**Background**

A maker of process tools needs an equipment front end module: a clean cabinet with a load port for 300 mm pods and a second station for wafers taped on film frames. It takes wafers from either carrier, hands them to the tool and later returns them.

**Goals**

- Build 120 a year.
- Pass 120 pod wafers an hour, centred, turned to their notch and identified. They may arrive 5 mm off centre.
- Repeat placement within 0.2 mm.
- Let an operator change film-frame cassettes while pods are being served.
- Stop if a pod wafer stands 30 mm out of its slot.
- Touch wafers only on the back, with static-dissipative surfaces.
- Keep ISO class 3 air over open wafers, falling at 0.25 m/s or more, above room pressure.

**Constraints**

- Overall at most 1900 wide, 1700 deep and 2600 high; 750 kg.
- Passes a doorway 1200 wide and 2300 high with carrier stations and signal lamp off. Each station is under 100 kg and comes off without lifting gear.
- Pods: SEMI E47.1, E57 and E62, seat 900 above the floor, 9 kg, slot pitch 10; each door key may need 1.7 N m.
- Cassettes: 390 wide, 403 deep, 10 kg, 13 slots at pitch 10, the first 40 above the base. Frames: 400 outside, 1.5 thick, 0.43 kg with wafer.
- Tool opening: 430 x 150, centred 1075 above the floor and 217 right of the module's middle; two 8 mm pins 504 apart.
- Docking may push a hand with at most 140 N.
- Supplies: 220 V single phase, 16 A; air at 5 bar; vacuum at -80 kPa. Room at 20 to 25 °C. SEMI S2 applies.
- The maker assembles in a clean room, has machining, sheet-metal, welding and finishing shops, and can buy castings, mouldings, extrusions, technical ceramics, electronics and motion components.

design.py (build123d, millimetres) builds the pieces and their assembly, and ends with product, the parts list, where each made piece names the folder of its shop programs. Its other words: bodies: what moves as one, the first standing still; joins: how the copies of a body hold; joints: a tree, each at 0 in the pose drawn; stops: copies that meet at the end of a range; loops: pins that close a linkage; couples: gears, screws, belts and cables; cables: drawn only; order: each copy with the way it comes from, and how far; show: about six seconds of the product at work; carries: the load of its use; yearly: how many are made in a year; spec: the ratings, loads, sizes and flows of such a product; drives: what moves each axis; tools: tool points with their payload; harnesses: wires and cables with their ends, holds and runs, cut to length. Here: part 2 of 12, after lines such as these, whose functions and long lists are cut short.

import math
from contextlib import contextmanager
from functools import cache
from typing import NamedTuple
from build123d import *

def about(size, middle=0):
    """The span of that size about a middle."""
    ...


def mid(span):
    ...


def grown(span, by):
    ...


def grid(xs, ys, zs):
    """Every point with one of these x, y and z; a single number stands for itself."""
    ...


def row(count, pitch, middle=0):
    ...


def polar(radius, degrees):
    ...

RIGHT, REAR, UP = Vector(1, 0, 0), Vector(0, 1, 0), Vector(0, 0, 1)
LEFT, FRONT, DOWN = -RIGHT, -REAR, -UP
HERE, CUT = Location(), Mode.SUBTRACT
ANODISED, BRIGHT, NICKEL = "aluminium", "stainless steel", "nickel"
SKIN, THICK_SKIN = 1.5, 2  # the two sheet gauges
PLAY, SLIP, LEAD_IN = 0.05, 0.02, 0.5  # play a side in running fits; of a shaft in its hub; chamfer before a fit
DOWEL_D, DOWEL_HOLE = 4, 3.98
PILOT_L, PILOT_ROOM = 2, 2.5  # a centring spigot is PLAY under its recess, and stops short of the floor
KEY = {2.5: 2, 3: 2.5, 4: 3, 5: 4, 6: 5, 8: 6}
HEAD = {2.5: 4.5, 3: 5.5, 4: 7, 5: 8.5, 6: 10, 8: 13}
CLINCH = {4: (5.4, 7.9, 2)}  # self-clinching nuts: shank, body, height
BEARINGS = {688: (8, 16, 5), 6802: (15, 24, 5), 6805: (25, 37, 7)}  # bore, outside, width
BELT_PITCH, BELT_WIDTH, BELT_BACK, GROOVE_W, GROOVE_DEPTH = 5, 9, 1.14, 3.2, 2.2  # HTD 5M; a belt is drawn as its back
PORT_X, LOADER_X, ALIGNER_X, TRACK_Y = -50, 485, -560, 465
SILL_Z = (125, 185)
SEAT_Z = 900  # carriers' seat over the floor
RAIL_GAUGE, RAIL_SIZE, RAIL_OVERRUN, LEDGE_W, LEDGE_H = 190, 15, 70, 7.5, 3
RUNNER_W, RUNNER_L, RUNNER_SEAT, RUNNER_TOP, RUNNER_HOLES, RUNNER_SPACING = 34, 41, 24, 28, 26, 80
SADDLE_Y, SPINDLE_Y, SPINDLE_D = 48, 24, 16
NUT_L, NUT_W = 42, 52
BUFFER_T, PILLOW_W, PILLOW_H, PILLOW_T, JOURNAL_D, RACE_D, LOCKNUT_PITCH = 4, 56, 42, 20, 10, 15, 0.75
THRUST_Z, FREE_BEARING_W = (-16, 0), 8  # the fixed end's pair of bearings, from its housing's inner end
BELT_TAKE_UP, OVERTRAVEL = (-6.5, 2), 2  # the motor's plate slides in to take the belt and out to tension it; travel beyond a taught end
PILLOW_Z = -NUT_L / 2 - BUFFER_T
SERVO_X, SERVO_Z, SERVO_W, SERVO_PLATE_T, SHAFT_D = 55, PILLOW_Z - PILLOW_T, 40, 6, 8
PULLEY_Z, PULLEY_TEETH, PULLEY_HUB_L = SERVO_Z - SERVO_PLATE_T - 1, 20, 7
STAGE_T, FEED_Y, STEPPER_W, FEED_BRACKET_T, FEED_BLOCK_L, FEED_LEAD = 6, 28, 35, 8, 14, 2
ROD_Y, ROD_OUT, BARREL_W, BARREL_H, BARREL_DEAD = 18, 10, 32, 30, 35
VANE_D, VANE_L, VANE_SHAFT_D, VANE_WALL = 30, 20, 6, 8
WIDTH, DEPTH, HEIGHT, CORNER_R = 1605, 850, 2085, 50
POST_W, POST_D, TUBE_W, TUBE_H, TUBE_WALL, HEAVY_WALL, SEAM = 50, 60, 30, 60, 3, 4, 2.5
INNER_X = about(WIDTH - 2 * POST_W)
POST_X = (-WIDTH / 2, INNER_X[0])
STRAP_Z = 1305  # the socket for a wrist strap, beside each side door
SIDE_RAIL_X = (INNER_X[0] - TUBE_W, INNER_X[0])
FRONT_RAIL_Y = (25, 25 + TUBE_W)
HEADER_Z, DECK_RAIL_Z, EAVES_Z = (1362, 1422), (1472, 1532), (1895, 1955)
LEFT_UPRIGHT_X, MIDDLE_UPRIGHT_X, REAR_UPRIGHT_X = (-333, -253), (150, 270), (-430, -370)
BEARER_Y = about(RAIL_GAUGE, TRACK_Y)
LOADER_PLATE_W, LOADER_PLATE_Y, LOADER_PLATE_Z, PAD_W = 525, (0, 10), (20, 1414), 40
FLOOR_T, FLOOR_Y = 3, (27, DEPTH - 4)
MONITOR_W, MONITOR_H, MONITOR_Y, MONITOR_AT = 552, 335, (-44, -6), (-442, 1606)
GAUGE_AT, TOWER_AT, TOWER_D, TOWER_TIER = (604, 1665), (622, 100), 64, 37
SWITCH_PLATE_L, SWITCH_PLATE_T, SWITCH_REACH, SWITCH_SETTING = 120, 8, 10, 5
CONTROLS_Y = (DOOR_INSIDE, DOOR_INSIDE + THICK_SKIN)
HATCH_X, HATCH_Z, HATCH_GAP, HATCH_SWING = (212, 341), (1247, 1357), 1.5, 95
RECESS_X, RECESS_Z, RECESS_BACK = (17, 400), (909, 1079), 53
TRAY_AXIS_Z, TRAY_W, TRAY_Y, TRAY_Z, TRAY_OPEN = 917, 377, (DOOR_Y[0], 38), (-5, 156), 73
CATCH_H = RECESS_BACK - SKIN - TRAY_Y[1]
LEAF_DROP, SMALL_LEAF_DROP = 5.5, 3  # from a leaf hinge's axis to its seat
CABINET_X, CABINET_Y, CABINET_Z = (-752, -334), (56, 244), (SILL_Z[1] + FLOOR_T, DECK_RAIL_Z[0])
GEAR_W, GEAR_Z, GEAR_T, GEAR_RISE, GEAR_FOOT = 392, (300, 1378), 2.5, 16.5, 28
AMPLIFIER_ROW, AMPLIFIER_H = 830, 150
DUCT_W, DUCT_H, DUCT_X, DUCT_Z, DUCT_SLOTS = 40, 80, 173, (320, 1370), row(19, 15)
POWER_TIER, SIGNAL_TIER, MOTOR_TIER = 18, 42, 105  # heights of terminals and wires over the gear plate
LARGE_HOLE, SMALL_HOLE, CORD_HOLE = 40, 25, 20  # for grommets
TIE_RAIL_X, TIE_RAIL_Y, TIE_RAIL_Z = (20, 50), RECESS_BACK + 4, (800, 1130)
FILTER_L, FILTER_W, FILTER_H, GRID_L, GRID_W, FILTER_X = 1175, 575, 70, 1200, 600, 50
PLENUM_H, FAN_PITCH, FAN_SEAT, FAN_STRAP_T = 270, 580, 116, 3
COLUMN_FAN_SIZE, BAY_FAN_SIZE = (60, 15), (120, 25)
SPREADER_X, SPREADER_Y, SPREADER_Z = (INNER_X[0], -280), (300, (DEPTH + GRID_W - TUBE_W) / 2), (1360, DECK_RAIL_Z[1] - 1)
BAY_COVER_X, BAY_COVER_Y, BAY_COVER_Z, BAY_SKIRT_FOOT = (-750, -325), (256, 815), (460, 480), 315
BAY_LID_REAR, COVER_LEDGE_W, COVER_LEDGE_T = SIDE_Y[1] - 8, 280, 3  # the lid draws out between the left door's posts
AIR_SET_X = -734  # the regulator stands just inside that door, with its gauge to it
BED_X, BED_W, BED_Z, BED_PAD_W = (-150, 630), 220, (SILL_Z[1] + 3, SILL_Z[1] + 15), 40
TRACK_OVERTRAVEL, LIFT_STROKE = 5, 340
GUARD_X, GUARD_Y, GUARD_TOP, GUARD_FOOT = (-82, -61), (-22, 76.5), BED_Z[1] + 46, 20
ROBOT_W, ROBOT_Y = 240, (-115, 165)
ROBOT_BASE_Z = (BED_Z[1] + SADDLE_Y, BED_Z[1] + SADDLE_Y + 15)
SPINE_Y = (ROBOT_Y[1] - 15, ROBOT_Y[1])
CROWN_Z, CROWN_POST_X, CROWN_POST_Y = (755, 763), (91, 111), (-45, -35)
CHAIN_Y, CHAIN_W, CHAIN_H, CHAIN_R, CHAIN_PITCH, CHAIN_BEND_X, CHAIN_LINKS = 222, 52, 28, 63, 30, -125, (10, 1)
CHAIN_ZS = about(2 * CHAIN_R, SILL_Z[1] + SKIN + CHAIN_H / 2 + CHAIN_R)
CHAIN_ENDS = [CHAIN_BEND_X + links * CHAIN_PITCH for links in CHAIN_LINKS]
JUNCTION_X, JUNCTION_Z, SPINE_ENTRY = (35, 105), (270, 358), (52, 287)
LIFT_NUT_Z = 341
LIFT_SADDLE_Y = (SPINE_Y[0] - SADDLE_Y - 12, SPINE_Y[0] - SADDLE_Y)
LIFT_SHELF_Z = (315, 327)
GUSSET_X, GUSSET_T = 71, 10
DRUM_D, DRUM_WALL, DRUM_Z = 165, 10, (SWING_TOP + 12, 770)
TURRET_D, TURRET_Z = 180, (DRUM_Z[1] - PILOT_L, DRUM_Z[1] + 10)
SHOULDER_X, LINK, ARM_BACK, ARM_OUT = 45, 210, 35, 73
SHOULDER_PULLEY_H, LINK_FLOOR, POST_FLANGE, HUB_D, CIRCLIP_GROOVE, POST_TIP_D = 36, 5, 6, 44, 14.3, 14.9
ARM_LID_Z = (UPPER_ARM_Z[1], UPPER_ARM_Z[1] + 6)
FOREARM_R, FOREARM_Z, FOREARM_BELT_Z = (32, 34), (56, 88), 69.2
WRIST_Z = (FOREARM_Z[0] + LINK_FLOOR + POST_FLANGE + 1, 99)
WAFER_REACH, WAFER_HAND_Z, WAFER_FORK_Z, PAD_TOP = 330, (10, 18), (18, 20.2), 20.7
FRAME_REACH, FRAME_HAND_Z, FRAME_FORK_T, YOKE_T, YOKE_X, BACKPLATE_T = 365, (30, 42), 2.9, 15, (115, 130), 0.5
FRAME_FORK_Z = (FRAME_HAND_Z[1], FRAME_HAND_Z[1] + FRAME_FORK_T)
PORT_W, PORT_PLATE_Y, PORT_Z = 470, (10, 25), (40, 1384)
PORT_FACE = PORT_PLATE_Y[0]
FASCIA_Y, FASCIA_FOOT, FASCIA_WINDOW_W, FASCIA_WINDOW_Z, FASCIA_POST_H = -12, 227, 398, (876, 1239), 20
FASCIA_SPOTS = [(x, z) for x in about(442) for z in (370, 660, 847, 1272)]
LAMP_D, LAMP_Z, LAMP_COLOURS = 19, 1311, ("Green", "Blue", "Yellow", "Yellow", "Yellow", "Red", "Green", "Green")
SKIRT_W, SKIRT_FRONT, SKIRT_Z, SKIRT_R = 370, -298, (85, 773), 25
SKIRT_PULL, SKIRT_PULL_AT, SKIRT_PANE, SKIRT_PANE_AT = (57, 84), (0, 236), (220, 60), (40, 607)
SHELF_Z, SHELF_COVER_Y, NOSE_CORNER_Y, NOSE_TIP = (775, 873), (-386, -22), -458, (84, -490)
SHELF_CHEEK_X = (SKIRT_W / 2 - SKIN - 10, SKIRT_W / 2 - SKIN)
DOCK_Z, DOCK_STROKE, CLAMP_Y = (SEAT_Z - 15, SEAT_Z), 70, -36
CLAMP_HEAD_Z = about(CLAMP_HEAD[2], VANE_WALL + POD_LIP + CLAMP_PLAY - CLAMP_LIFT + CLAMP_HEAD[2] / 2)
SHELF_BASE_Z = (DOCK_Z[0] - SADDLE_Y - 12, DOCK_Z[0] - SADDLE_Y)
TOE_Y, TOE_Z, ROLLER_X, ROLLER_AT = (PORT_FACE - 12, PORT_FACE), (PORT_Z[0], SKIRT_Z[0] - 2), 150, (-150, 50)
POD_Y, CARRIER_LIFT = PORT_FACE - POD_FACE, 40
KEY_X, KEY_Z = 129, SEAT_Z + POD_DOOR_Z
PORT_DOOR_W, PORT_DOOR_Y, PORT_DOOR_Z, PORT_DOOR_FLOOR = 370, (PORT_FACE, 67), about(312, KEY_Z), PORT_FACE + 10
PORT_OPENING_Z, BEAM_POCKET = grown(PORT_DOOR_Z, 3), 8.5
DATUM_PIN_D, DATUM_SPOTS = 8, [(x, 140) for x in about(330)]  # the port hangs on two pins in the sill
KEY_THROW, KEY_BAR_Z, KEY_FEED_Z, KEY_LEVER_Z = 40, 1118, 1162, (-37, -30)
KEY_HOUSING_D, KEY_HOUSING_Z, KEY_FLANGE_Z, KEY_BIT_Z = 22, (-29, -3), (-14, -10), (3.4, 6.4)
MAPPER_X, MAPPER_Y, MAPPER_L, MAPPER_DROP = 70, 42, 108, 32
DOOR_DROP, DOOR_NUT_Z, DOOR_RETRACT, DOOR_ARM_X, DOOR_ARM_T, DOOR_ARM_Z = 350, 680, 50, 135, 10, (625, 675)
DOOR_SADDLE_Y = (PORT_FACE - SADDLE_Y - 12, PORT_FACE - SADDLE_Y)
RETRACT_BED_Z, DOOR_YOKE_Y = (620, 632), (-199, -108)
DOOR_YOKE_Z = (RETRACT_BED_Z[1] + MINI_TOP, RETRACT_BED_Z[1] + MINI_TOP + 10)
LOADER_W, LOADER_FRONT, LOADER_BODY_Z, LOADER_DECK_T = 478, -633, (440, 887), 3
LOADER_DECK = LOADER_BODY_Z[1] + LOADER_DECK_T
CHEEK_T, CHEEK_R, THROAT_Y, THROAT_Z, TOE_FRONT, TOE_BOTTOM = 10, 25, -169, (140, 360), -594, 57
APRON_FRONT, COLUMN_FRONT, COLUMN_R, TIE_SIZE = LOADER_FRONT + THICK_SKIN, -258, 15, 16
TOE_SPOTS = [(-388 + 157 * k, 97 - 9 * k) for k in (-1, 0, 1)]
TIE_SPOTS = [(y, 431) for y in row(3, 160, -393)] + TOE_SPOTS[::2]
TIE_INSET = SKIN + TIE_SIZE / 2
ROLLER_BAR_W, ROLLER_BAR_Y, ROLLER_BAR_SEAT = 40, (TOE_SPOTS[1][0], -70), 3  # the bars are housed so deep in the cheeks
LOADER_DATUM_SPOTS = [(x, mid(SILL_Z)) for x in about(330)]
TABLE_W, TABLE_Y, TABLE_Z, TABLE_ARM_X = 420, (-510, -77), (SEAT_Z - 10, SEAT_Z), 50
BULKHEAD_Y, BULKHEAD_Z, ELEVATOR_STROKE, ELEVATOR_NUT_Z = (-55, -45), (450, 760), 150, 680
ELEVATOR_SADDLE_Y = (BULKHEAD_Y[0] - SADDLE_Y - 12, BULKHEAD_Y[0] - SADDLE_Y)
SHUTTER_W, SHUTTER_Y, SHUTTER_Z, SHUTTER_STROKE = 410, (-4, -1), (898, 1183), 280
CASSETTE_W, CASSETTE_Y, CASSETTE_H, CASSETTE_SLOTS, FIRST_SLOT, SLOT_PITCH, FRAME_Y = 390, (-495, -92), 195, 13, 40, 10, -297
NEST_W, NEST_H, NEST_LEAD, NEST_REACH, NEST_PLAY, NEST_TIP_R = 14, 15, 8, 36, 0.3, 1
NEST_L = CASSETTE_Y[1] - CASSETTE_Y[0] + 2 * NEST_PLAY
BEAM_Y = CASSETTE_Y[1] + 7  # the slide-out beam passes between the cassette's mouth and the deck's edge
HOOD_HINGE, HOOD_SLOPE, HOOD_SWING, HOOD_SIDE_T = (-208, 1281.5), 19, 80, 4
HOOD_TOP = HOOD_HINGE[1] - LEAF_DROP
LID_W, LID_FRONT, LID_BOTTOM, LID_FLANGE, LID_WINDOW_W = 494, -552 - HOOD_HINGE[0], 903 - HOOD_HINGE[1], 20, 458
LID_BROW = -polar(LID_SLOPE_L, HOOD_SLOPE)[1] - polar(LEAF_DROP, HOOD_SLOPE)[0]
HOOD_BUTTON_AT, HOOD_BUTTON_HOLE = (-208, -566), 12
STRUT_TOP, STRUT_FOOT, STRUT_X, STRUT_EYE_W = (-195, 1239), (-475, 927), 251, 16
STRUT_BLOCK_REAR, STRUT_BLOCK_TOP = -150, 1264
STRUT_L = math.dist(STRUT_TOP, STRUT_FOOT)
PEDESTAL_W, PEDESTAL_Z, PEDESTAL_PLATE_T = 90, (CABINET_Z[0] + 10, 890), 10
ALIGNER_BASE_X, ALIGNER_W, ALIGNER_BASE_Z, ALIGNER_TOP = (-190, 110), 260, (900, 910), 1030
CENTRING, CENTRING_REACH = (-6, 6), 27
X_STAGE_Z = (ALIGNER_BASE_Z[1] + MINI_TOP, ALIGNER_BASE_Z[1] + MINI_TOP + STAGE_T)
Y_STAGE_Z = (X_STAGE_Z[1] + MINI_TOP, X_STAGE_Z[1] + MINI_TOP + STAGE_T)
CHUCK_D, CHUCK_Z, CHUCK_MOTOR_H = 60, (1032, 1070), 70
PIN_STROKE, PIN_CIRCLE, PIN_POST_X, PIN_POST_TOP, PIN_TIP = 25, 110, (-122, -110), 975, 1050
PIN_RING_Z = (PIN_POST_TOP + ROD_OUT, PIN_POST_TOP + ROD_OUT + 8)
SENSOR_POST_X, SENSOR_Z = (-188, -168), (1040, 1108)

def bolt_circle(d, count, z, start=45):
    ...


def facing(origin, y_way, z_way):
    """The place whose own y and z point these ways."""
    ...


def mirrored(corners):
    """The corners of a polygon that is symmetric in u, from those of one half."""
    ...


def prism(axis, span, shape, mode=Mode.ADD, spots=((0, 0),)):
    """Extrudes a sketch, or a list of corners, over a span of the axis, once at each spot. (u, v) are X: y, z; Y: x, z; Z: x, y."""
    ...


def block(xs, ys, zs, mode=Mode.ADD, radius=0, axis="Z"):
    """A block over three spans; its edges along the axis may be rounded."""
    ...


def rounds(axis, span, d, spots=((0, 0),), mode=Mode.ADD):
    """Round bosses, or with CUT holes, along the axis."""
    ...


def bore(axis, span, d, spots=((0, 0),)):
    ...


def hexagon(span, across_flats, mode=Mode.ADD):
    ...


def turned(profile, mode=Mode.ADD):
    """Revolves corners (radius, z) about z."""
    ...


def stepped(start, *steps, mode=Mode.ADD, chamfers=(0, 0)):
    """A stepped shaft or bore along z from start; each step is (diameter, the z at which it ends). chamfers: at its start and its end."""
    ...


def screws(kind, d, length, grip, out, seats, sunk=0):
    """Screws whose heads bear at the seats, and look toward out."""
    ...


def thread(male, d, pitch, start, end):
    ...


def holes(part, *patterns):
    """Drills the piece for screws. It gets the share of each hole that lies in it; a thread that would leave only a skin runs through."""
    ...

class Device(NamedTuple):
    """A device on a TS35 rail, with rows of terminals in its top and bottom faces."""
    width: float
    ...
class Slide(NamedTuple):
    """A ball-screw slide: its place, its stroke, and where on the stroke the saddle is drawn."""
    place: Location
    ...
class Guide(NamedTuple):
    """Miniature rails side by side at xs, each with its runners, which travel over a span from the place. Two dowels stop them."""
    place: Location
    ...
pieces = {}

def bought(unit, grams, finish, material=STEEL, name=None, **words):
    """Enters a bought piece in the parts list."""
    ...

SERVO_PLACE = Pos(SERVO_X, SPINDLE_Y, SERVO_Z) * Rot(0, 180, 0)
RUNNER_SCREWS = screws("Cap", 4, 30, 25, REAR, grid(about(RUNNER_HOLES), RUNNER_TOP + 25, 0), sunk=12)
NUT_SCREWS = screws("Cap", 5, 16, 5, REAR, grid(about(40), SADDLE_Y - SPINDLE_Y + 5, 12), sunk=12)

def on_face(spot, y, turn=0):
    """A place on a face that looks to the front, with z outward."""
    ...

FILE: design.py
PORT_BOLTS = screws("Cap", 8, 20, 12, FRONT, grid(about(430, PORT_X), FRONT_RAIL_Y[0] - 12, (150, 198, 760, 1340)), sunk=3)  # SEMI E63 bolt-on face
LOADER_BOLTS = screws("Cap", 8, 20, 10, FRONT, grid(about(502, LOADER_X), LOADER_PLATE_Y[0], row(3, 575, mid((SILL_Z[0], LOADER_PLATE_Z[1])))))
PEDESTAL_BOLTS = screws("Cap", 6, 25, 10 + FLOOR_T, UP, grid(about(120, ALIGNER_X), BEARER_Y, CABINET_Z[0] + 10))
MONITOR_SCREWS = screws("Cap", 4, 16, SKIN - MONITOR_Y[1], REAR, grid(about(100), SKIN, about(100)))  # VESA 100
GAUGE_SCREWS = screws("Button", 3, 6, SKIN, DOWN, bolt_circle(106, 3, -SKIN, start=90))
MONITOR, GAUGE = Pos(MONITOR_AT[0], 0, MONITOR_AT[1]), on_face(GAUGE_AT, 0)
DOOR_SWITCH, SWITCH_PLATE = Pos(mid(SIDE_RAIL_X) - 5, 280, DECK_RAIL_Z[0]), facing((LEFT_UPRIGHT_X[0], mid(FRONT_RAIL_Y), 1290), UP, RIGHT)
OPERATOR_SWITCH = SWITCH_PLATE * Pos(-SWITCH_REACH, 0, -SWITCH_PLATE_T)  # each door's switch stands 3 from its magnet
SWITCH_PLATE_SCREWS = screws("Cap", 4, 12, SWITCH_PLATE_T, DOWN, grid(0, about(SWITCH_PLATE_L - 16), -SWITCH_PLATE_T))
DOOR_SWITCH_SCREWS = screws("Cap", 4, 12, 5, DOWN, grid(0, about(74), -5))
LIGHT_BARS = [Pos(200, y, DECK_RAIL_Z[0]) for y in about(GRID_W, DEPTH / 2)]
LIGHT_BAR_SCREWS = screws("Cap", 4, 12, 5, DOWN, grid(about(920), 0, -5))
# Operator's door
TRAY_AXIS = Pos(mid(RECESS_X), 0, TRAY_AXIS_Z)
TRAY_HINGES = [Pos(x, 0, 0) for x in about(240)]
TRAY_LEAF = Rot(-90, 0, 0) * Rot(0, 0, 180)
TRAY_PULL = on_face((0, 105), TRAY_Y[0], 90)
LEAF_SCREWS = screws("Button", 3, 6, 2, UP, grid(about(32), 19, 2 - LEAF_DROP))
TRAY_STUDS = [p * Pos(0, 0, -LEAF_SCREWS.grip - SKIN) for p in LEAF_SCREWS.at(TRAY_LEAF).at(*TRAY_HINGES).places]
SMALL_LEAF_SCREWS = screws("Button", 2.5, 4, 1, UP, grid(about(26), 7.5, 1 - SMALL_LEAF_DROP))
HATCH_HINGES = [facing((HATCH_X[0] - HATCH_GAP / 2, CONTROLS_Y[0] - SMALL_LEAF_DROP, z), LEFT, FRONT) for z in about(70, mid(HATCH_Z))]
HATCH_KNOB = on_face((HATCH_X[1] - 12, mid(HATCH_Z)), CONTROLS_Y[0])
HATCH_STAY = Pos(HATCH_HINGES[0].position.X, HATCH_HINGES[0].position.Y, HATCH_Z[1] - 5)
HATCH_KNOB_SCREW = screws("Button", 4, 8, THICK_SKIN, DOWN, [(0, 0, -THICK_SKIN)])
CATCH_PEGS = [Pos(x, 0, 0) for x in about(26)]
TRAY_CATCHES = [on_face((x, RECESS_Z[1] - 9), RECESS_BACK - SKIN) for x in about(270, mid(RECESS_X))]
HATCH_CATCH = on_face((HATCH_X[1] - 25, HATCH_Z[1] - 15), CONTROLS_Y[1] + CATCH_H)
PENDANT_AT = (mid(HATCH_X), mid(HATCH_Z))
CORD_BUSH = facing((mid(RECESS_X), RECESS_BACK, TRAY_AXIS_Z + 20), UP, REAR)
DOOR_EARTH = facing((mid(TIE_RAIL_X), TIE_RAIL_Y, TIE_RAIL_Z[1] - 22), UP, REAR)
EARTH_SCREW = screws("Button", 4, 8, 0, UP, [(0, 0, 0)])
STRAP_STUD = screws("Cap", 4, 7, 1, LEFT, [(POST_X[0] - 1, POST_D / 2, STRAP_Z)])
# Electrical cabinet: the mounting plate's datum is on its face at floor level, y up
GEAR_FACE = CABINET_Y[1] - THICK_SKIN - GEAR_RISE - GEAR_T
GEAR_PLATE = on_face((mid(CABINET_X), 0), GEAR_FACE)
GEAR_PLATE_SCREWS = screws("Button", 4, 8, GEAR_T, UP, grid(about(200), grown(GEAR_Z, GEAR_FOOT - 10), -GEAR_RISE))
DIN_RAIL_SCREWS = screws("Button", 4, 8, 1, UP, grid(about(260), 0, 1))
RAIL_CLIP = [(17.6, 7.5), (17.6, 6.5), (17, 6.5), (17.6, 4), (19, 4), (19, 12), (21, 12), (21, 7.5)]  # half a device's foot, for TS35
AMPLIFIERS = [Pos(x, AMPLIFIER_ROW, 0) for x in row(5, 60)]
DEVICES = {"Mains filter": Device(54, 90, 80, 3, (POWER_TIER,)), "Standby supply": Device(17.5, 90, 60, 2, (POWER_TIER, SIGNAL_TIER)),
           "Circuit breaker": Device(144, 85, 76, 8, (POWER_TIER,)), "Contactor": Device(45, 80, 95, 5, (POWER_TIER, SIGNAL_TIER)),
           "Terminal strip": Device(120, 56, 56, 24, (POWER_TIER, SIGNAL_TIER)), "Fuse strip": Device(135, 56, 70, 27, (SIGNAL_TIER,)),
           "Safety relay": Device(45, 100, 115, 9, (POWER_TIER, SIGNAL_TIER)), "Power supply": Device(86, 125, 128, 8, (POWER_TIER, SIGNAL_TIER)),
           "Signal block": Device(160, 80, 75, 32, (SIGNAL_TIER,))}
# Each device's tag: its piece, its rail, and its place along that
GEAR = {"X3": ("Terminal strip", 0, -90), "X1": ("Terminal strip", 0, 33), "Z1": ("Mains filter", 0, 123),
        "K1": ("Contactor", 1, -128), "K2": ("Contactor", 1, -82), "Q1": ("Circuit breaker", 1, 14),
        "K3": ("Contactor", 1, 110), "G2": ("Standby supply", 1, 142),
        "K0": ("Safety relay", 2, -124), "A1": ("Signal block", 2, -17.5), "G1": ("Power supply", 2, 107),
        "X4": ("Terminal strip", 3, -72.5), "X2": ("Fuse strip", 3, 77.5)}
PLATE_EARTH, FRAME_EARTH = GEAR_PLATE * Pos(30, GEAR_Z[0] + 20, 0), facing((INNER_X[0], 38, 270), UP, RIGHT)
SIGNAL_DUCT, POWER_DUCT = (mid(CABINET_X) - DUCT_X, GEAR_FACE - SIGNAL_TIER), (mid(CABINET_X) + DUCT_X, GEAR_FACE - POWER_TIER)
CEILING, MAINS_X, FAN_LANE, VIDEO_RISER, CEILING_DROP, PRESSURE_TAP = DECK_RAIL_Z[1] + SKIN, -420, 88, (-680, 249), (705, DEPTH / 2), (584, 88)
BAY_EXIT, SIDE_EXIT, MAINS_ENTRY = (facing((SIGNAL_DUCT[0], CABINET_Y[1], 232), UP, REAR), facing((CABINET_X[1], SIGNAL_DUCT[1], 240), UP, RIGHT),
                                    facing((MAINS_X, CABINET_Y[1], 225), UP, REAR))
ALIGNER_EXIT, ROBOT_EXIT = facing((-603, CABINET_Y[1], 255), UP, REAR), facing((CABINET_X[1], GEAR_FACE - MOTOR_TIER, 695), UP, RIGHT)
CABINET_GROMMETS = {LARGE_HOLE: [BAY_EXIT, SIDE_EXIT, ROBOT_EXIT, Pos(*SIGNAL_DUCT, CABINET_Z[1])], SMALL_HOLE: [MAINS_ENTRY, ALIGNER_EXIT, Pos(POWER_DUCT[0], FAN_LANE, CABINET_Z[1])]}
CEILING_GROMMETS = {LARGE_HOLE: [Pos(*SIGNAL_DUCT, CEILING)], SMALL_HOLE: [Pos(*spot, CEILING) for spot in ((POWER_DUCT[0], FAN_LANE), VIDEO_RISER, CEILING_DROP)]}
CONTROLLER, COMPUTER, CABINET_VALVES, REGULATOR = [Pos(x, y, CABINET_Z[0]) * Rot(0, 0, turn) for x, y, turn in ((-567, 715, 0), (-698, 460, 90), (-366, 445, -90), (AIR_SET_X, 690, -90))]
CASE_W, CONTROLLER_D, COMPUTER_D = 260, 170, 80
CASE_SCREWS = screws("Button", 4, 8, 2, UP, grid(about(CASE_W + 20), 0, 2))
VALVE_SCREWS = screws("Cap", 4, 16, 10, UP, grid(about(76), 0, 10))
# Fan filter unit: datum in its middle, on the deck
FFU = Pos(FILTER_X, DEPTH / 2, CEILING)
PLENUM_L, PLENUM_W = FILTER_L + 2 * THICK_SKIN + 0.6, FILTER_W + 2 * THICK_SKIN + 0.6
FANS = [Pos(x, 0, 0) for x in about(FAN_PITCH)]
PLENUM_SCREWS = screws("Button", 5, 10, SKIN + THICK_SKIN, UP, grid(row(3, 540), about(GRID_W + 10), THICK_SKIN))
SPREADER_SCREWS = (screws("Button", 5, 10, SKIN, FRONT, grid((-700, -330), SPREADER_Y[1] - SKIN, mid(DECK_RAIL_Z))),
                   screws("Button", 5, 10, SKIN, RIGHT, [(SPREADER_X[0] + SKIN, 360, mid(DECK_RAIL_Z))]))
FAN_SCREWS = screws("Button", 5, 10, THICK_SKIN, UP, grid(0, about(360), PLENUM_H))
FAN_LEAD_X, FAN_LEAD_Z = 62, FAN_SEAT + 5
FAN_GROMMET = on_face((FAN_LEAD_X, FAN_LEAD_Z), -PLENUM_W / 2)
PREFILTER_PEGS = [Pos(spot) for spot in grid(about(300), about(200), PLENUM_H)]

# Robot
TRACK = Slide(facing((-TRACK_OVERTRAVEL, 0, BED_Z[1]), UP, RIGHT), LOADER_X - PORT_X + 2 * TRACK_OVERTRAVEL, TRACK_OVERTRAVEL)
LIFT = Slide(facing((0, SPINE_Y[0], LIFT_NUT_Z), FRONT, UP), LIFT_STROKE, 0)
BED_SCREWS = screws("Cap", 6, 16, 5.5, UP, grid(row(3, 370, mid(BED_X)), about(152), BED_Z[0] + 5.5), sunk=7)
BED_PADS = [HERE, Pos(2 * mid(BED_X), 0, 0) * Rot(0, 0, 180)]
BED_DOWELS = [pad * Pos(350, -76, SILL_Z[1]) for pad in BED_PADS]
COLUMN_FAN = Pos(-62, -45, ROBOT_BASE_Z[1])
COLUMN_FAN_SCREWS = screws("Cap", 4, 30, COLUMN_FAN_SIZE[1], UP, [(v, v, COLUMN_FAN_SIZE[1]) for v in about(50)])
GUARD_SCREWS = screws("Button", 4, 8, SKIN, UP, grid(GUARD_X[0] - GUARD_FOOT + 8, about(60, mid(GUARD_Y)), BED_Z[1] + SKIN))
SPINE_SCREWS = screws("Cap", 6, 25, 15, DOWN, grid(row(3, 80), mid(SPINE_Y), ROBOT_BASE_Z[0]) + [(mid(CROWN_POST_X), mid(CROWN_POST_Y), ROBOT_BASE_Z[0])])
CROWN_SCREWS = screws("Sunk", 5, 20, 8, UP, grid(about(140), mid(SPINE_Y), CROWN_Z[1]) + [(mid(CROWN_POST_X), mid(CROWN_POST_Y), CROWN_Z[1])])
JUNCTION_SCREWS = screws("Button", 4, 10, 3, REAR, grid(about(30, mid(JUNCTION_X)), SPINE_Y[1] + 3, JUNCTION_Z[1] + 7))
CHAIN_BRACKET_SCREWS = screws("Button", 4, 10, THICK_SKIN, REAR, grid(about(32, CHAIN_ENDS[1] + 5), SPINE_Y[1] + THICK_SKIN, CHAIN_ZS[1] - 34))
CHAIN_RIVETS = [Pos(CHAIN_ENDS[0] + 6, y, CHAIN_ZS[0] - CHAIN_H / 2 + SKIN) for y in about(30, CHAIN_Y)]
CHAIN_END_SCREWS = screws("Button", 3, 6, SKIN, UP, grid(CHAIN_ENDS[1] + 11, about(36, CHAIN_Y), CHAIN_ZS[1] - CHAIN_H / 2 + SKIN))
ROBOT_COVER_SCREWS = [screws("Button", 4, 8, SKIN, way, grid(way.X * (ROBOT_W / 2 + SKIN), mid(SPINE_Y), about(400, 510))) for way in (LEFT, RIGHT)]
LIFT_SHELF_SCREWS = screws("Cap", 5, 16, 6, REAR, grid(row(3, 45), LIFT_SADDLE_Y[0] + 6, mid(LIFT_SHELF_Z)), sunk=6)
GUSSET_BACK_SCREWS = screws("Cap", 5, 16, 6, REAR, grid(0, LIFT_SADDLE_Y[0] + 6, (345, 395)), sunk=6)
GUSSET_FOOT_SCREWS = screws("Cap", 5, 16, 6, DOWN, grid(0, (-10, 55), LIFT_SHELF_Z[1] - 6), sunk=6)
GUSSET_PLACES = [Pos(x, 0, 0) for x in (-GUSSET_X, GUSSET_X)]
SWING_CASE_SCREWS = screws("Cap", 5, 16, 6, DOWN, bolt_circle(112, 4, LIFT_SHELF_Z[1] - 6), sunk=6)
SWING_OUTPUT_SCREWS = screws("Cap", 5, 20, 12, UP, bolt_circle(56, 4, DRUM_Z[0]), sunk=PILOT_L)
DRUM_FLOOR_SCREWS = screws("Cap", 4, 16, 7.5, DOWN, bolt_circle(DRUM_D - DRUM_WALL, 4, DRUM_Z[0] - 7.5), sunk=5)
TURRET_SCREWS = screws("Cap", 4, 16, 5.5, UP, bolt_circle(DRUM_D - DRUM_WALL, 4, DRUM_Z[1] + 5.5), sunk=5)
ARM_DRIVE_SCREWS = screws("Cap", 3, 12, 6.5, UP, bolt_circle(42, 3, -5.5, start=60), sunk=5)
SHOULDER_PULLEY_SCREWS = screws("Cap", 4, 30, 21 + PILOT_L, UP, bolt_circle(52, 3, 21, start=90), sunk=15)
SHOULDER_SCREWS = screws("Cap", 4, 70, ARM_LID_Z[1] + 12, UP, bolt_circle(16, 4, ARM_LID_Z[1]))
ARM_LID_SCREWS = screws("Cap", 3, 12, 6, UP, [(x, s * y, ARM_LID_Z[1]) for x, y in ((35, 38.5), (170, 30)) for s in (-1, 1)])
POST_SCREWS = screws("Sunk", 4, 10, LINK_FLOOR, DOWN, bolt_circle(26, 3, -LINK_FLOOR, start=0))
HUB_SCREWS = screws("Cap", 3, 12, LINK_FLOOR, UP, bolt_circle(34, 3, FOREARM_Z[0] + LINK_FLOOR, start=60))
ELBOW_SET_SCREW = screws("Set", 3, 4, 0, RIGHT, [(9.5, 0, FOREARM_BELT_Z + BELT_WIDTH / 2)], sunk=3)
UNION_SCREW = screws("Button", 3, 6, SKIN, UP, [(0, 0, FOREARM_Z[1] + SKIN)])
FOREARM_COVER_SCREWS = screws("Button", 3, 6, SKIN, UP, grid((20, 150), about(58), FOREARM_Z[1] + SKIN))
WAFER_HAND_SCREWS = screws("Cap", 3, 20, 14.5, UP, bolt_circle(34, 3, 14.5, start=22), sunk=4)
FRAME_YOKE_SCREWS = screws("Cap", 3, 10, 4, UP, bolt_circle(34, 3, 4, start=22), sunk=YOKE_T - 4)
WAFER_CENTRE = Pos(SHOULDER_X, -WAFER_REACH, 0)
FRAME_CENTRE = Pos(-SHOULDER_X, -FRAME_REACH, 0)
FORK_PORT = Vector(SHOULDER_X, 220 - WAFER_REACH)  # where the hand's gallery meets the fork's groove
HAND_GALLERY, GALLERY_D, GALLERY_MOUTH = Plane((0, 0, mid(WAFER_HAND_Z)), z_dir=-FORK_PORT).location, 3.3, 24
GALLERY_PLUG = screws("Set", 4, 6, 0, UP, [(0, 0, GALLERY_MOUTH)], sunk=4).at(HAND_GALLERY)
WAFER_FORK_SCREWS = screws("Button", 3, 10, 4.2, UP, grid(about(44), about(24, 220), WAFER_FORK_Z[1] + 2))
FRAME_PORT, POST_PORT = Vector(-SHOULDER_X, 240 - FRAME_REACH), Vector(mid(YOKE_X), 0)
YOKE_NOSE = YOKE_X[1] + 5
YOKE_GALLERY, YOKE_MOUTH = Plane((0, 0, 11), z_dir=RIGHT).location, YOKE_NOSE - 0.5
FRAME_GALLERY, FRAME_MOUTH = Plane((POST_PORT.X, 0, mid(FRAME_HAND_Z)), z_dir=FRAME_PORT - POST_PORT).location, 232
YOKE_PLUG = screws("Set", 4, 6, 0, UP, [(0, 0, YOKE_MOUTH)], sunk=0.5).at(YOKE_GALLERY)
FRAME_PLUG = screws("Set", 4, 6, 0, UP, [(0, 0, FRAME_MOUTH)], sunk=11).at(FRAME_GALLERY)
FRAME_POST_SCREWS = screws("Cap", 4, 30, 22, UP, grid(mid(YOKE_X), about(24), YOKE_T + 22), sunk=5)
FRAME_FORK_SCREWS = screws("Button", 3, 10, FRAME_FORK_T + 2, UP, grid(about(60), about(20, 240), FRAME_FORK_Z[1] + 2))
SHOULDERS = [Pos(x, 0, TURRET_Z[1]) for x in (-SHOULDER_X, SHOULDER_X)]
WRISTS = [p * Pos(0, polar(2 * LINK, ARM_BACK)[1], WRIST_Z[1]) for p in SHOULDERS]


def both_sides(kind, d, length, grip, x, spots, sunk=0):
    """Screws from the left and from the right, at spots (y, z)."""
    left, right = (screws(kind, d, length, grip, way, [(way.X * x, *s) for s in spots], sunk) for way in (LEFT, RIGHT))
    return left._replace(places=left.places + right.places)


# Pod port
PORT, POD = Pos(PORT_X, 0, 0), Pos(0, POD_Y, SEAT_Z)
DOOR_LIFT = Slide(facing((0, PORT_FACE, DOOR_NUT_Z - DOOR_DROP), FRONT, UP), DOOR_DROP + OVERTRAVEL, DOOR_DROP)
DOCK = Slide(facing((0, -240, SHELF_BASE_Z[1]), UP, REAR), DOCK_STROKE + OVERTRAVEL, DOCK_STROKE)
RETRACT_GUIDE = Guide(facing((0, mid(DOOR_YOKE_Y), RETRACT_BED_Z[1]), UP, REAR), about(120), 2, (0, DOOR_RETRACT))
RETRACT_CYLINDER = facing((0, DOOR_YOKE_Y[0] - ROD_OUT, RETRACT_BED_Z[1]), UP, REAR)
KEY_GUIDE = Guide(facing((-KEY_THROW / 2, PORT_DOOR_FLOOR, KEY_BAR_Z), REAR, RIGHT), (0,), 2, (0, KEY_THROW))
KEY_FEED, KEY_FEED_REACH = facing((-3, PORT_DOOR_FLOOR, KEY_FEED_Z), REAR, RIGHT), 20
KEYS = [on_face((x, KEY_Z), PORT_FACE) for x in (-KEY_X, KEY_X)]
KEY_PIN = (-KEY_THROW / 2, KEY_THROW / 2)
MAPPERS = [Pos(side * MAPPER_X, MAPPER_Y, PORT_DOOR_Z[1] - VANE_WALL) * Rot(0, 0, 90 - 90 * side) for side in (-1, 1)]
POD_CLAMP = Pos(0, CLAMP_Y, SEAT_Z - VANE_WALL)
PORT_BEAM = on_face((0, PORT_OPENING_Z[1] + 7), PORT_FACE + BEAM_POCKET)
DATUM_PINS = [PORT * on_face(spot, PORT_PLATE_Y[1] + 7) for spot in DATUM_SPOTS]
KEY_SWITCHES = [facing((x, PORT_DOOR_FLOOR, KEY_BAR_Z), UP, REAR) for x in about(2 * KEY_X + KEY_THROW + 14)]
DOOR_ARMS = [Pos(x, 0, 0) for x in (-DOOR_ARM_X, DOOR_ARM_X)]
SHELF_CHEEKS = [Pos(side * mid(SHELF_CHEEK_X), 0, 0) for side in (-1, 1)]
ROLLER_ARMS = [Pos(x, 0, 0) for x in (-ROLLER_X, ROLLER_X)]
PORT_BOARD, PORT_VALVES, PORT_ENTRY = on_face((-70, 160), PORT_FACE), on_face((100, 160), PORT_FACE), (20, 225)
LAMP_BOARD, LAMP_BOARD_POSTS = on_face((0, LAMP_Z), PORT_FACE), [Pos(x, 0, 0) for x in row(3, 120)]
FASCIA_POSTS = [on_face(spot, PORT_FACE) for spot in FASCIA_SPOTS]
FASCIA_SCREW = screws("Button", 4, 8, THICK_SKIN, UP, [(0, 0, FASCIA_POST_H + THICK_SKIN)])
FASCIA_POST_STUD = screws("Cap", 4, 8, 1, UP, [(0, 0, 1)])
ROD_SCREW = screws("Cap", 4, 16, 8, UP, [(0, ROD_Y, ROD_OUT + 8)])
RETRACT_BED_SCREWS = screws("Cap", 5, 16, 6, REAR, grid(row(3, 38), DOOR_SADDLE_Y[0] + 6, mid(RETRACT_BED_Z)), sunk=6)
YOKE_SPOTS = [(y, mid(DOOR_YOKE_Z)) for y in about(68, mid(DOOR_YOKE_Y))]
DOOR_YOKE_SCREWS = both_sides("Cap", 5, 20, DOOR_ARM_T, DOOR_ARM_X + DOOR_ARM_T / 2, YOKE_SPOTS)
DOOR_ARM_SCREWS = screws("Cap", 5, 20, 10, UP, grid(0, (35, 54), PORT_DOOR_Z[0] + 10))
DOOR_COVER_SCREWS = screws("Button", 3, 6, SKIN, REAR, grid(about(PORT_DOOR_W - 10), PORT_DOOR_Y[1] + SKIN, about(270, KEY_Z)))
KEY_SET_SCREW = screws("Set", 3, 4, 0, FRONT, [(0, -7.5, mid(KEY_LEVER_Z))], sunk=4)
KEY_HOUSING_SCREWS = screws("Cap", 3, 10, 4, DOWN, bolt_circle(30, 2, KEY_FLANGE_Z[0], start=0))
VANE_SET_SCREW = screws("Set", 3, 4, 0, REAR, [(0, VANE_SHAFT_D / 2 + 3.5, VANE_WALL + 4.5)], sunk=2)
CLAMP_SCREW = screws("Sunk", 3, 12, 5, UP, [(0, 0, CLAMP_HEAD_Z[1])])
SHELF_CHEEK_SCREWS = screws("Cap", 6, 25, 8, REAR, grid(0, PORT_FACE + 8, (715, 855)), sunk=7)
SHELF_BASE_SPOTS = [(y, mid(SHELF_BASE_Z)) for y in about(300, -200)]
SHELF_BASE_SCREWS = both_sides("Cap", 4, 12, 5.5, SHELF_CHEEK_X[0] + 5.5, SHELF_BASE_SPOTS, sunk=5)
SHELF_COVER_SCREWS = screws("Button", 4, 8, SKIN, UP, grid(0, (-110, -240), SHELF_Z[1]))
NOSE_SCREWS = both_sides("Button", 4, 8, SKIN, SKIRT_W / 2, [(-395, z) for z in about(60, mid(SHELF_Z))])
NOSE_CORNERS = [Pos(0, 0, mid(SHELF_Z)) * Rot(0, turn, 0) for turn in (0, 180)]
SKIRT_SCREWS = screws("Button", 4, 8, SKIN, FRONT, grid(about(SKIRT_W + 24), PORT_FACE - SKIN, (175, 720)))
SKIRT_PLATE = on_face(SKIRT_PANE_AT, SKIRT_FRONT)
SKIRT_RIVETS = [Pos(spot) for spot in grid(about(SKIRT_PANE[0] - 40), about(SKIRT_PANE[1] - 12), SKIN)]
TOE_SCREWS = screws("Cap", 6, 16, 5, FRONT, grid(about(430), TOE_Y[1] - 5, 66), sunk=7)
ROLLER_ARM_SCREWS = screws("Cap", 5, 16, 6, REAR, grid(0, TOE_Y[0] + 6, (52, 72)), sunk=6)

# Hooded loader
LOADER, LID, LID_SLOPE = Pos(LOADER_X, 0, 0), Pos(0, *HOOD_HINGE), Rot(HOOD_SLOPE, 0, 0)
STRUT_STROKE = round(((LID * Rot(-HOOD_SWING, 0, 0) * LID.inverse() * Pos(0, *STRUT_FOOT)).position - Vector(0, *STRUT_TOP)).length - STRUT_L, 2)
ELEVATOR = Slide(facing((0, BULKHEAD_Y[0], ELEVATOR_NUT_Z - ELEVATOR_STROKE), FRONT, UP), ELEVATOR_STROKE, ELEVATOR_STROKE)
SHUTTER_CYLINDER = facing((0, 0, SHUTTER_Z[0] + 2 - SHUTTER_STROKE - ROD_OUT), FRONT, UP)
SHUTTER_ROD_END = SHUTTER_CYLINDER * Pos(0, 0, SHUTTER_STROKE)
SHUTTER_GUIDES = [Pos(0, 0, 904) * Rot(0, turn, 0) for turn in (0, 180)]
LOADER_SIDES = [Pos(0, 0, mid(LOADER_BODY_Z)) * Rot(0, turn, 0) for turn in (0, 180)]

# The four tie bars that carry covers, each turned so that its y points away from its cover
COVER_TIES = [Pos(0, APRON_FRONT + TIE_INSET, 431), Pos(0, TOE_FRONT + TIE_INSET, 83),
              Pos(0, -205, THROAT_Z[1] + TIE_INSET) * Rot(90, 0, 0), Pos(0, -205, THROAT_Z[0] - TIE_INSET) * Rot(-90, 0, 0)]
TIES = [Pos(0, *spot) for spot in TIE_SPOTS]
TIE_SCREWS = both_sides("Button", 6, 20, CHEEK_T, LOADER_W / 2, [(0, 0)])
COVER_TIE_SCREWS = TIE_SCREWS._replace(kind="Black sunk")
ROLLER_BARS = [Pos(0, y, 0) for y in ROLLER_BAR_Y]
ROLLER_BAR_SCREWS = [kind.at(Pos(0, y, TOE_SPOTS[1][1])) for kind, y in zip((TIE_SCREWS, COVER_TIE_SCREWS), ROLLER_BAR_Y)]
LOADER_DATUM_PINS = [LOADER * on_face(spot, LOADER_PLATE_Y[1] + 12) for spot in LOADER_DATUM_SPOTS]
FACE_SCREWS = screws("Button", 5, 10, SKIN, FRONT, grid(about(416), -TIE_INSET, 0))
COLUMN_SCREWS = both_sides("Button", 3, 10, SKIN, LOADER_W / 2, [(THROAT_Y - 14, mid(THROAT_Z))])
BASE_COVER_SCREWS = FACE_SCREWS.at(*COVER_TIES)
CHEEK_SCREWS = screws("Black sunk", 6, 20, 10, REAR, grid(about(LOADER_W - CHEEK_T), LOADER_PLATE_Y[1], (60, 420)))
LOADER_SIDE_SCREWS = screws("Button", 4, 10, THICK_SKIN, FRONT, grid(14 - LOADER_W / 2, -THICK_SKIN, about(390)))
HOOD_SILLS = [Pos(x, 0, 0) for x in about(LOADER_W - 24)]
HOOD_SILL_SCREWS = screws("Cap", 4, 30, 23, UP, grid(0, about(400, -305), LOADER_BODY_Z[1] + 23), sunk=5)
HOOD_SIDE_SCREWS = both_sides("Button", 4, 10, HOOD_SIDE_T, LOADER_W / 2, [(y, 905) for y in row(3, 155, -230)] + [(y, HOOD_TOP - 6) for y in (-77, -165)])
HEAD_BARS = [Pos(x, 0, 0) for x in about(LOADER_W - 2 * SKIN - 16)]
HEAD_BAR_SCREWS = screws("Cap", 4, 30, 22, FRONT, grid(0, -22, (950, 1330)), sunk=3)
HEAD_COVER_SPOTS = [(-16, 920), (-16, 1375)]
HEAD_COVER_SCREWS = both_sides("Button", 4, 8, SKIN, LOADER_W / 2, HEAD_COVER_SPOTS)
BULKHEAD_SPACERS = [Pos(x, 0, 0) for x in about(280)]
BULKHEAD_SCREWS = screws("Cap", 6, 60, 51, FRONT, grid(0, -51, (470, 590)), sunk=4)
TABLE_ARMS = [Pos(x, 0, 0) for x in (-TABLE_ARM_X, TABLE_ARM_X)]
TABLE_ARM_SCREWS = screws("Cap", 5, 16, 6, REAR, grid(0, ELEVATOR_SADDLE_Y[0] + 6, about(96, ELEVATOR_NUT_Z + 5)), sunk=6)
TABLE_SCREWS = screws("Sunk", 5, 20, 10, UP, grid(0, about(260, -270), SEAT_Z))
NESTS = [Pos(0, mid(CASSETTE_Y), SEAT_Z) * Rot(0, 0, turn) * Pos(CASSETTE_W / 2 + NEST_PLAY, 0, 0) for turn in (0, 180)]
NEST_SCREWS = screws("Cap", 5, 20, 10, DOWN, grid(NEST_LEAD, about(NEST_L - 60), -10))
SHUTTER_GUIDE_SCREWS = screws("Cap", 3, 12, 8, FRONT, grid(SHUTTER_W / 2 + 5, -8, row(3, 270)))
SHUTTER_LUG_SCREWS = screws("Sunk", 3, 12, 3, REAR, grid(about(22), SHUTTER_Y[1], SHUTTER_Z[0] + 6))
LOADER_BOARD, LOADER_VALVES, LOADER_ENTRY = on_face((-110, 260), 0), on_face((110, 260), 0), (0, 230)
ELEVATOR_LEAD = ELEVATOR.place * SERVO_PLACE * facing((0, -19, -100), UP, FRONT)
HOOD_SWITCH = Pos(-140, -527, LOADER_DECK) * Rot(0, 180, 90)
SHUTTER_SWITCH = facing((-150, 0, SHUTTER_Z[1] + 15), RIGHT, REAR)
LOADER_BEAM = facing((0, BEAM_Y, HOOD_TOP - 12), REAR, DOWN)
BEAM_LEAD = (-205, HOOD_TOP - 20)
SLOT_SENSOR, HOOD_BUTTON = Pos(0, -527, LOADER_DECK), Pos(*HOOD_BUTTON_AT, LOADER_DECK)
SLOT_SENSOR_SCREWS = screws("Button", 3, 6, 3, UP, grid(about(30), 0, 3))
HOOD_HINGES = [Pos(x, 0, 0) for x in about(380)]
HOOD_LEAF = LID_SLOPE * Rot(0, 0, 180)
LID_STUDS = [p * Pos(0, 0, -LEAF_SCREWS.grip - THICK_SKIN) for p in LEAF_SCREWS.at(HOOD_LEAF).at(*HOOD_HINGES).places]
HOOD_HANDLE = on_face((0, LID_BOTTOM + 20), LID_FRONT)
HANDLE_SCREWS = screws("Button", 4, 8, THICK_SKIN, DOWN, grid(about(100), 0, -THICK_SKIN))
PANE_SCREWS = screws("Button", 3, 6, THICK_SKIN, FRONT, grid(about(LID_W - 22), LID_FRONT, about(13, LID_BROW - 22)))
STRUT_BLOCK_SPOTS = [(y, STRUT_BLOCK_TOP - 8) for y in (-172, -158)]
STRUT_BLOCK_SCREWS = both_sides("Cap", 4, 16, 12, STRUT_X, STRUT_BLOCK_SPOTS)
STRUT_PLATE_SPOTS = [(HOOD_HINGE[0] + LID_FRONT + 12, z) for z in (912, 932)]
STRUT_PLATE_SCREWS = both_sides("Button", 4, 10, 4 + THICK_SKIN, STRUT_X, STRUT_PLATE_SPOTS)

# Aligner
ALIGNER = Pos(ALIGNER_X, TRACK_Y, 0)
X_GUIDE = Guide(facing((0, 0, ALIGNER_BASE_Z[1]), UP, RIGHT), about(90), 1, CENTRING)
Y_GUIDE = Guide(facing((0, 0, X_STAGE_Z[1]), UP, REAR), about(80), 1, CENTRING)
X_FEED, Y_FEED = facing((-77, 85, ALIGNER_BASE_Z[1]), UP, RIGHT), facing((40, -72, X_STAGE_Z[1]), UP, REAR)
X_HOME, Y_HOME = Pos(70, 0, ALIGNER_BASE_Z[1]), Pos(0, 24, X_STAGE_Z[1])
PIN_CYLINDER = facing((PIN_POST_X[1], 0, PIN_POST_TOP), RIGHT, UP)
PIN_SPOTS = bolt_circle(PIN_CIRCLE, 3, PIN_RING_Z[1], start=60)
PIN_RING_SCREWS = screws("Cap", 4, 16, 8, UP, grid(about(18), ROD_Y + 6, ROD_OUT + 8))
ALIGNER_BOARD = facing((0, PEDESTAL_W / 2, 760), RIGHT, REAR)
BAY_COVER_SCREWS = screws("Button", 4, 8, SKIN, UP, grid(about(COVER_LEDGE_W - 30), about(COVER_LEDGE_W - 30), BAY_COVER_Z[1]))
ALIGNER_SEATS = [(62, 62), (62, -62), (-62, 0)]  # at each a set screw jacks the aligner level with the fork, and a screw draws it down
ALIGNER_SCREWS = screws("Cap", 5, 16, PEDESTAL_PLATE_T, DOWN, [(x, y, PEDESTAL_Z[1]) for x, y in ALIGNER_SEATS])
LEVELLING_SCREWS = screws("Set", 4, 6, 0, DOWN, [(x, y - math.copysign(12, y), ALIGNER_BASE_Z[0] - 6) for x, y in ALIGNER_SEATS], sunk=4)
ALIGNER_POST_SCREWS = [screws("Sunk", 5, 20, 10, DOWN, grid(mid(xs), about(44), ALIGNER_BASE_Z[0])) for xs in (PIN_POST_X, SENSOR_POST_X)]
EDGE_SENSOR_SCREWS = screws("Cap", 4, 16, 11, LEFT, grid(SENSOR_POST_X[0] + 9, 0, about(48, mid(SENSOR_Z))), sunk=9)
CHUCK_MOTOR_SCREWS = screws("Sunk", 3, 12, STAGE_T, DOWN, [(v, v, Y_STAGE_Z[0]) for v in about(31)])
CHUCK_SET_SCREW = screws("Set", 4, 6, 0, REAR, [(0, SHAFT_D / 2 + 5.5, CHUCK_Z[0] + 6)], sunk=3)
READER_SCREWS = screws("Button", 4, 8, SKIN, REAR, grid(about(36), -ALIGNER_W / 2, ALIGNER_TOP - 25))
ALIGNER_COVER_SCREWS = [screws("Button", 3, 6, SKIN, way, [(x, way.Y * (ALIGNER_W / 2 + SKIN), mid(ALIGNER_BASE_Z))]) for x, way in ((-130, FRONT), (80, REAR))]


# ==================== Pieces ====================

# ---- Standard parts ----

def make_screw(kind, d, length):
    r, tip = d / 2, [(d / 2, 0.12 * d - length), (0.38 * d, -length), (0, -length)]
    with BuildPart() as part:
        if kind == "Cap":
            turned([(0, d), (HEAD[d] / 2 - 0.1 * d, d), (HEAD[d] / 2, 0.9 * d), (HEAD[d] / 2, 0), (r, 0), *tip])
            hexagon((0.45 * d, d), KEY[d], CUT)
        elif kind == "Button":
            turned([(0, 0.55 * d), (0.42 * d, 0.55 * d), (0.86 * d, 0.22 * d), (0.95 * d, 0), (r, 0), *tip])
            hexagon((0.2 * d, d), 0.62 * d, CUT)
        elif kind == "Set":
            turned([(0, 0), (r, 0), *tip])
            hexagon((-0.45 * d, 0), r, CUT)
        else:
            turned([(0, 0), (1.12 * d, 0), (r, -0.62 * d), *tip])
            hexagon((-0.44 * d, 0), 0.62 * d, CUT)
    return part.part


def make_bearing_ring(number, ring):
    inside, outside, width = BEARINGS[number]
    race = inside + 0.32 * (outside - inside)
    with BuildPart() as part:
        rounds("Z", (0, width), race if ring == "inner" else outside)
        bore("Z", (0, width), inside if ring == "inner" else race + 2 * PLAY)
    return part.part


pieces["Dowel"] = {"bought": "ISO2338 4x16"}


def make_dowel():
    with BuildPart() as part:
        rounds("Z", (0, 16), DOWEL_D)
    return part.part


pieces["Datum pin"] = {"bought": "ISO2338 8x20"}


def make_datum_pin():
    with BuildPart() as part:
        stepped(0, (DATUM_PIN_D, 20), chamfers=(LEAD_IN, LEAD_IN))
    return part.part


pieces.update({"Clinch nut": {"bought": "CLINCH M4"}, "Clinch stud": {"bought": "STUD M3x8"},
               "Stud nut": {"bought": "ISO4032 M3", "finish": BRIGHT}, "Rivet": {"bought": "RIVET 3x3"}})


def make_clinch_nut(d=4):
    shank, body, height = CLINCH[d]
    with BuildPart() as part:
        stepped(-0.9, (shank, 0), (body, height))
        bore("Z", (-0.9, height), d)
    return part.part


def make_clinch_stud():
    with BuildPart() as part:
        rounds("Z", (0, 8), 3)
    return part.part


def make_stud_nut():
    with BuildPart() as part:
        hexagon((0, 2.4), 5.5)
        bore("Z", (0, 2.4), 3)
    return part.part


def make_rivet():
    with BuildPart() as part:
        turned([(0, 1.5), (1.5, 1.5), (2.6, 0), (1.5, 0), (1.5, -3), (2.25, -3), (2.25, -4.5), (0, -4.5)])
    return part.part


def grommet(hole, way, groove=THICK_SKIN):
    r = hole / 2
    with BuildPart() as part:
        turned([(way / 2, 2.5), (r + 3, 2.5, 1.5), (r + 3, 0), (r, 0), (r, -groove), (r + 0.8, -groove), (r - 0.5, -groove - 3), (way / 2, -groove - 3)])
    return part.part


@bought("open grommet for a hole of 40", 6, "black rubber", "rubber EPDM")
def make_large_grommet():
    return grommet(LARGE_HOLE, 33)


@bought("open grommet for a hole of 25", 3, "black rubber", "rubber EPDM")
def make_small_grommet():
    return grommet(SMALL_HOLE, 19)


@bought("slit strain-relief grommet for a cable of 3.5, in a hole of 20", 3, "black rubber", "rubber EPDM")
def make_cord_grommet():
    return grommet(CORD_HOLE, 3.4, SKIN)


# ---- Ball-screw slide ----

RAIL_GUIDE = "profile rail guide size 15, short runners, sealed, clean-room grease"


def rail_section(width, height, gap=0):
    """A rail with a ball groove in each flank."""
    w, h = width / 2 + gap, height + gap
    return mirrored([(w, 0), (w, height - 6), (w - 1.5, height - 4.5), (w - 1.5, height - 3.5), (w, height - 2), (w, h)])


def rail(slide):
    with BuildPart() as part:
        prism("Z", about(slide.rail_length()), rail_section(RAIL_SIZE, RAIL_SIZE))
        holes(part, slide.rail_screws())
    return part.part


def rail_ledge(slide):
    """The machined edge against which the first rail is set; the saddle then aligns the second."""
    with Locations(slide.rails()[0] * Pos(-(RAIL_SIZE + LEDGE_W) / 2, LEDGE_H / 2, 0)):
        Box(LEDGE_W, LEDGE_H, slide.rail_length())


def grease_nipple():
    """DIN 3405 cup nipple, as far as it stands out."""
    with BuildPart() as part:
        hexagon((0, 3), 5)
        turned([(0, 1.5), (1.8, 3), (0, 3)], CUT)
    return part.part


@bought(RAIL_GUIDE, 180, BRIGHT, threads=RUNNER_SCREWS.threads())
def make_runner():
    with BuildPart() as part:
        block(about(RUNNER_W), (4.5, RUNNER_TOP), about(RUNNER_SEAT))
        block(about(RUNNER_W - 1), (4.5, RUNNER_TOP - 3), about(RUNNER_L))  # end caps with wipers
        add(Pos(0, RAIL_SIZE + 5, RUNNER_L / 2) * grease_nipple())
        prism("Z", about(RUNNER_L), rail_section(RAIL_SIZE, RAIL_SIZE, PLAY), CUT)
        holes(part, RUNNER_SCREWS)
    return part.part


def ball_screw(slide):
    far = slide.stroke - PILLOW_Z
    with BuildPart() as part:
        stepped(PULLEY_Z - 18, (SHAFT_D, PULLEY_Z), (JOURNAL_D - 1, SERVO_Z - 1), (JOURNAL_D, PILLOW_Z), (14, PILLOW_Z + 2),
                (SPINDLE_D, far - 2), (14, far), (JOURNAL_D, far + FREE_BEARING_W))
        block(about(SHAFT_D), (SHAFT_D / 2 - 0.5, SHAFT_D), (PULLEY_Z - 18, PULLEY_Z), CUT)
    return part.part


SPINDLE_THREAD = [thread(True, JOURNAL_D, LOCKNUT_PITCH, (0, 0, PILLOW_Z + THRUST_Z[0]), (0, 0, SERVO_Z - 1))]
FIXED_SUPPORT = "ball-screw support unit 10, fixed side: a preloaded pair of angular-contact bearings 7000, cap, locknut and damper"
FREE_SUPPORT = "ball-screw support unit 10, free side: bearing 6000, which slides in its housing as the screw grows, and damper"


def make_ball_nut():
    """A block nut, screwed straight to the saddle."""
    with BuildPart() as part:
        block(about(NUT_W), (-21, SADDLE_Y - SPINDLE_Y), about(NUT_L))
        add(facing((0.5 - NUT_W / 2, 0, -10), UP, LEFT) * grease_nipple())
        bore("Z", about(NUT_L), SPINDLE_D + 2 * PLAY)
        holes(part, NUT_SCREWS)
    return part.part
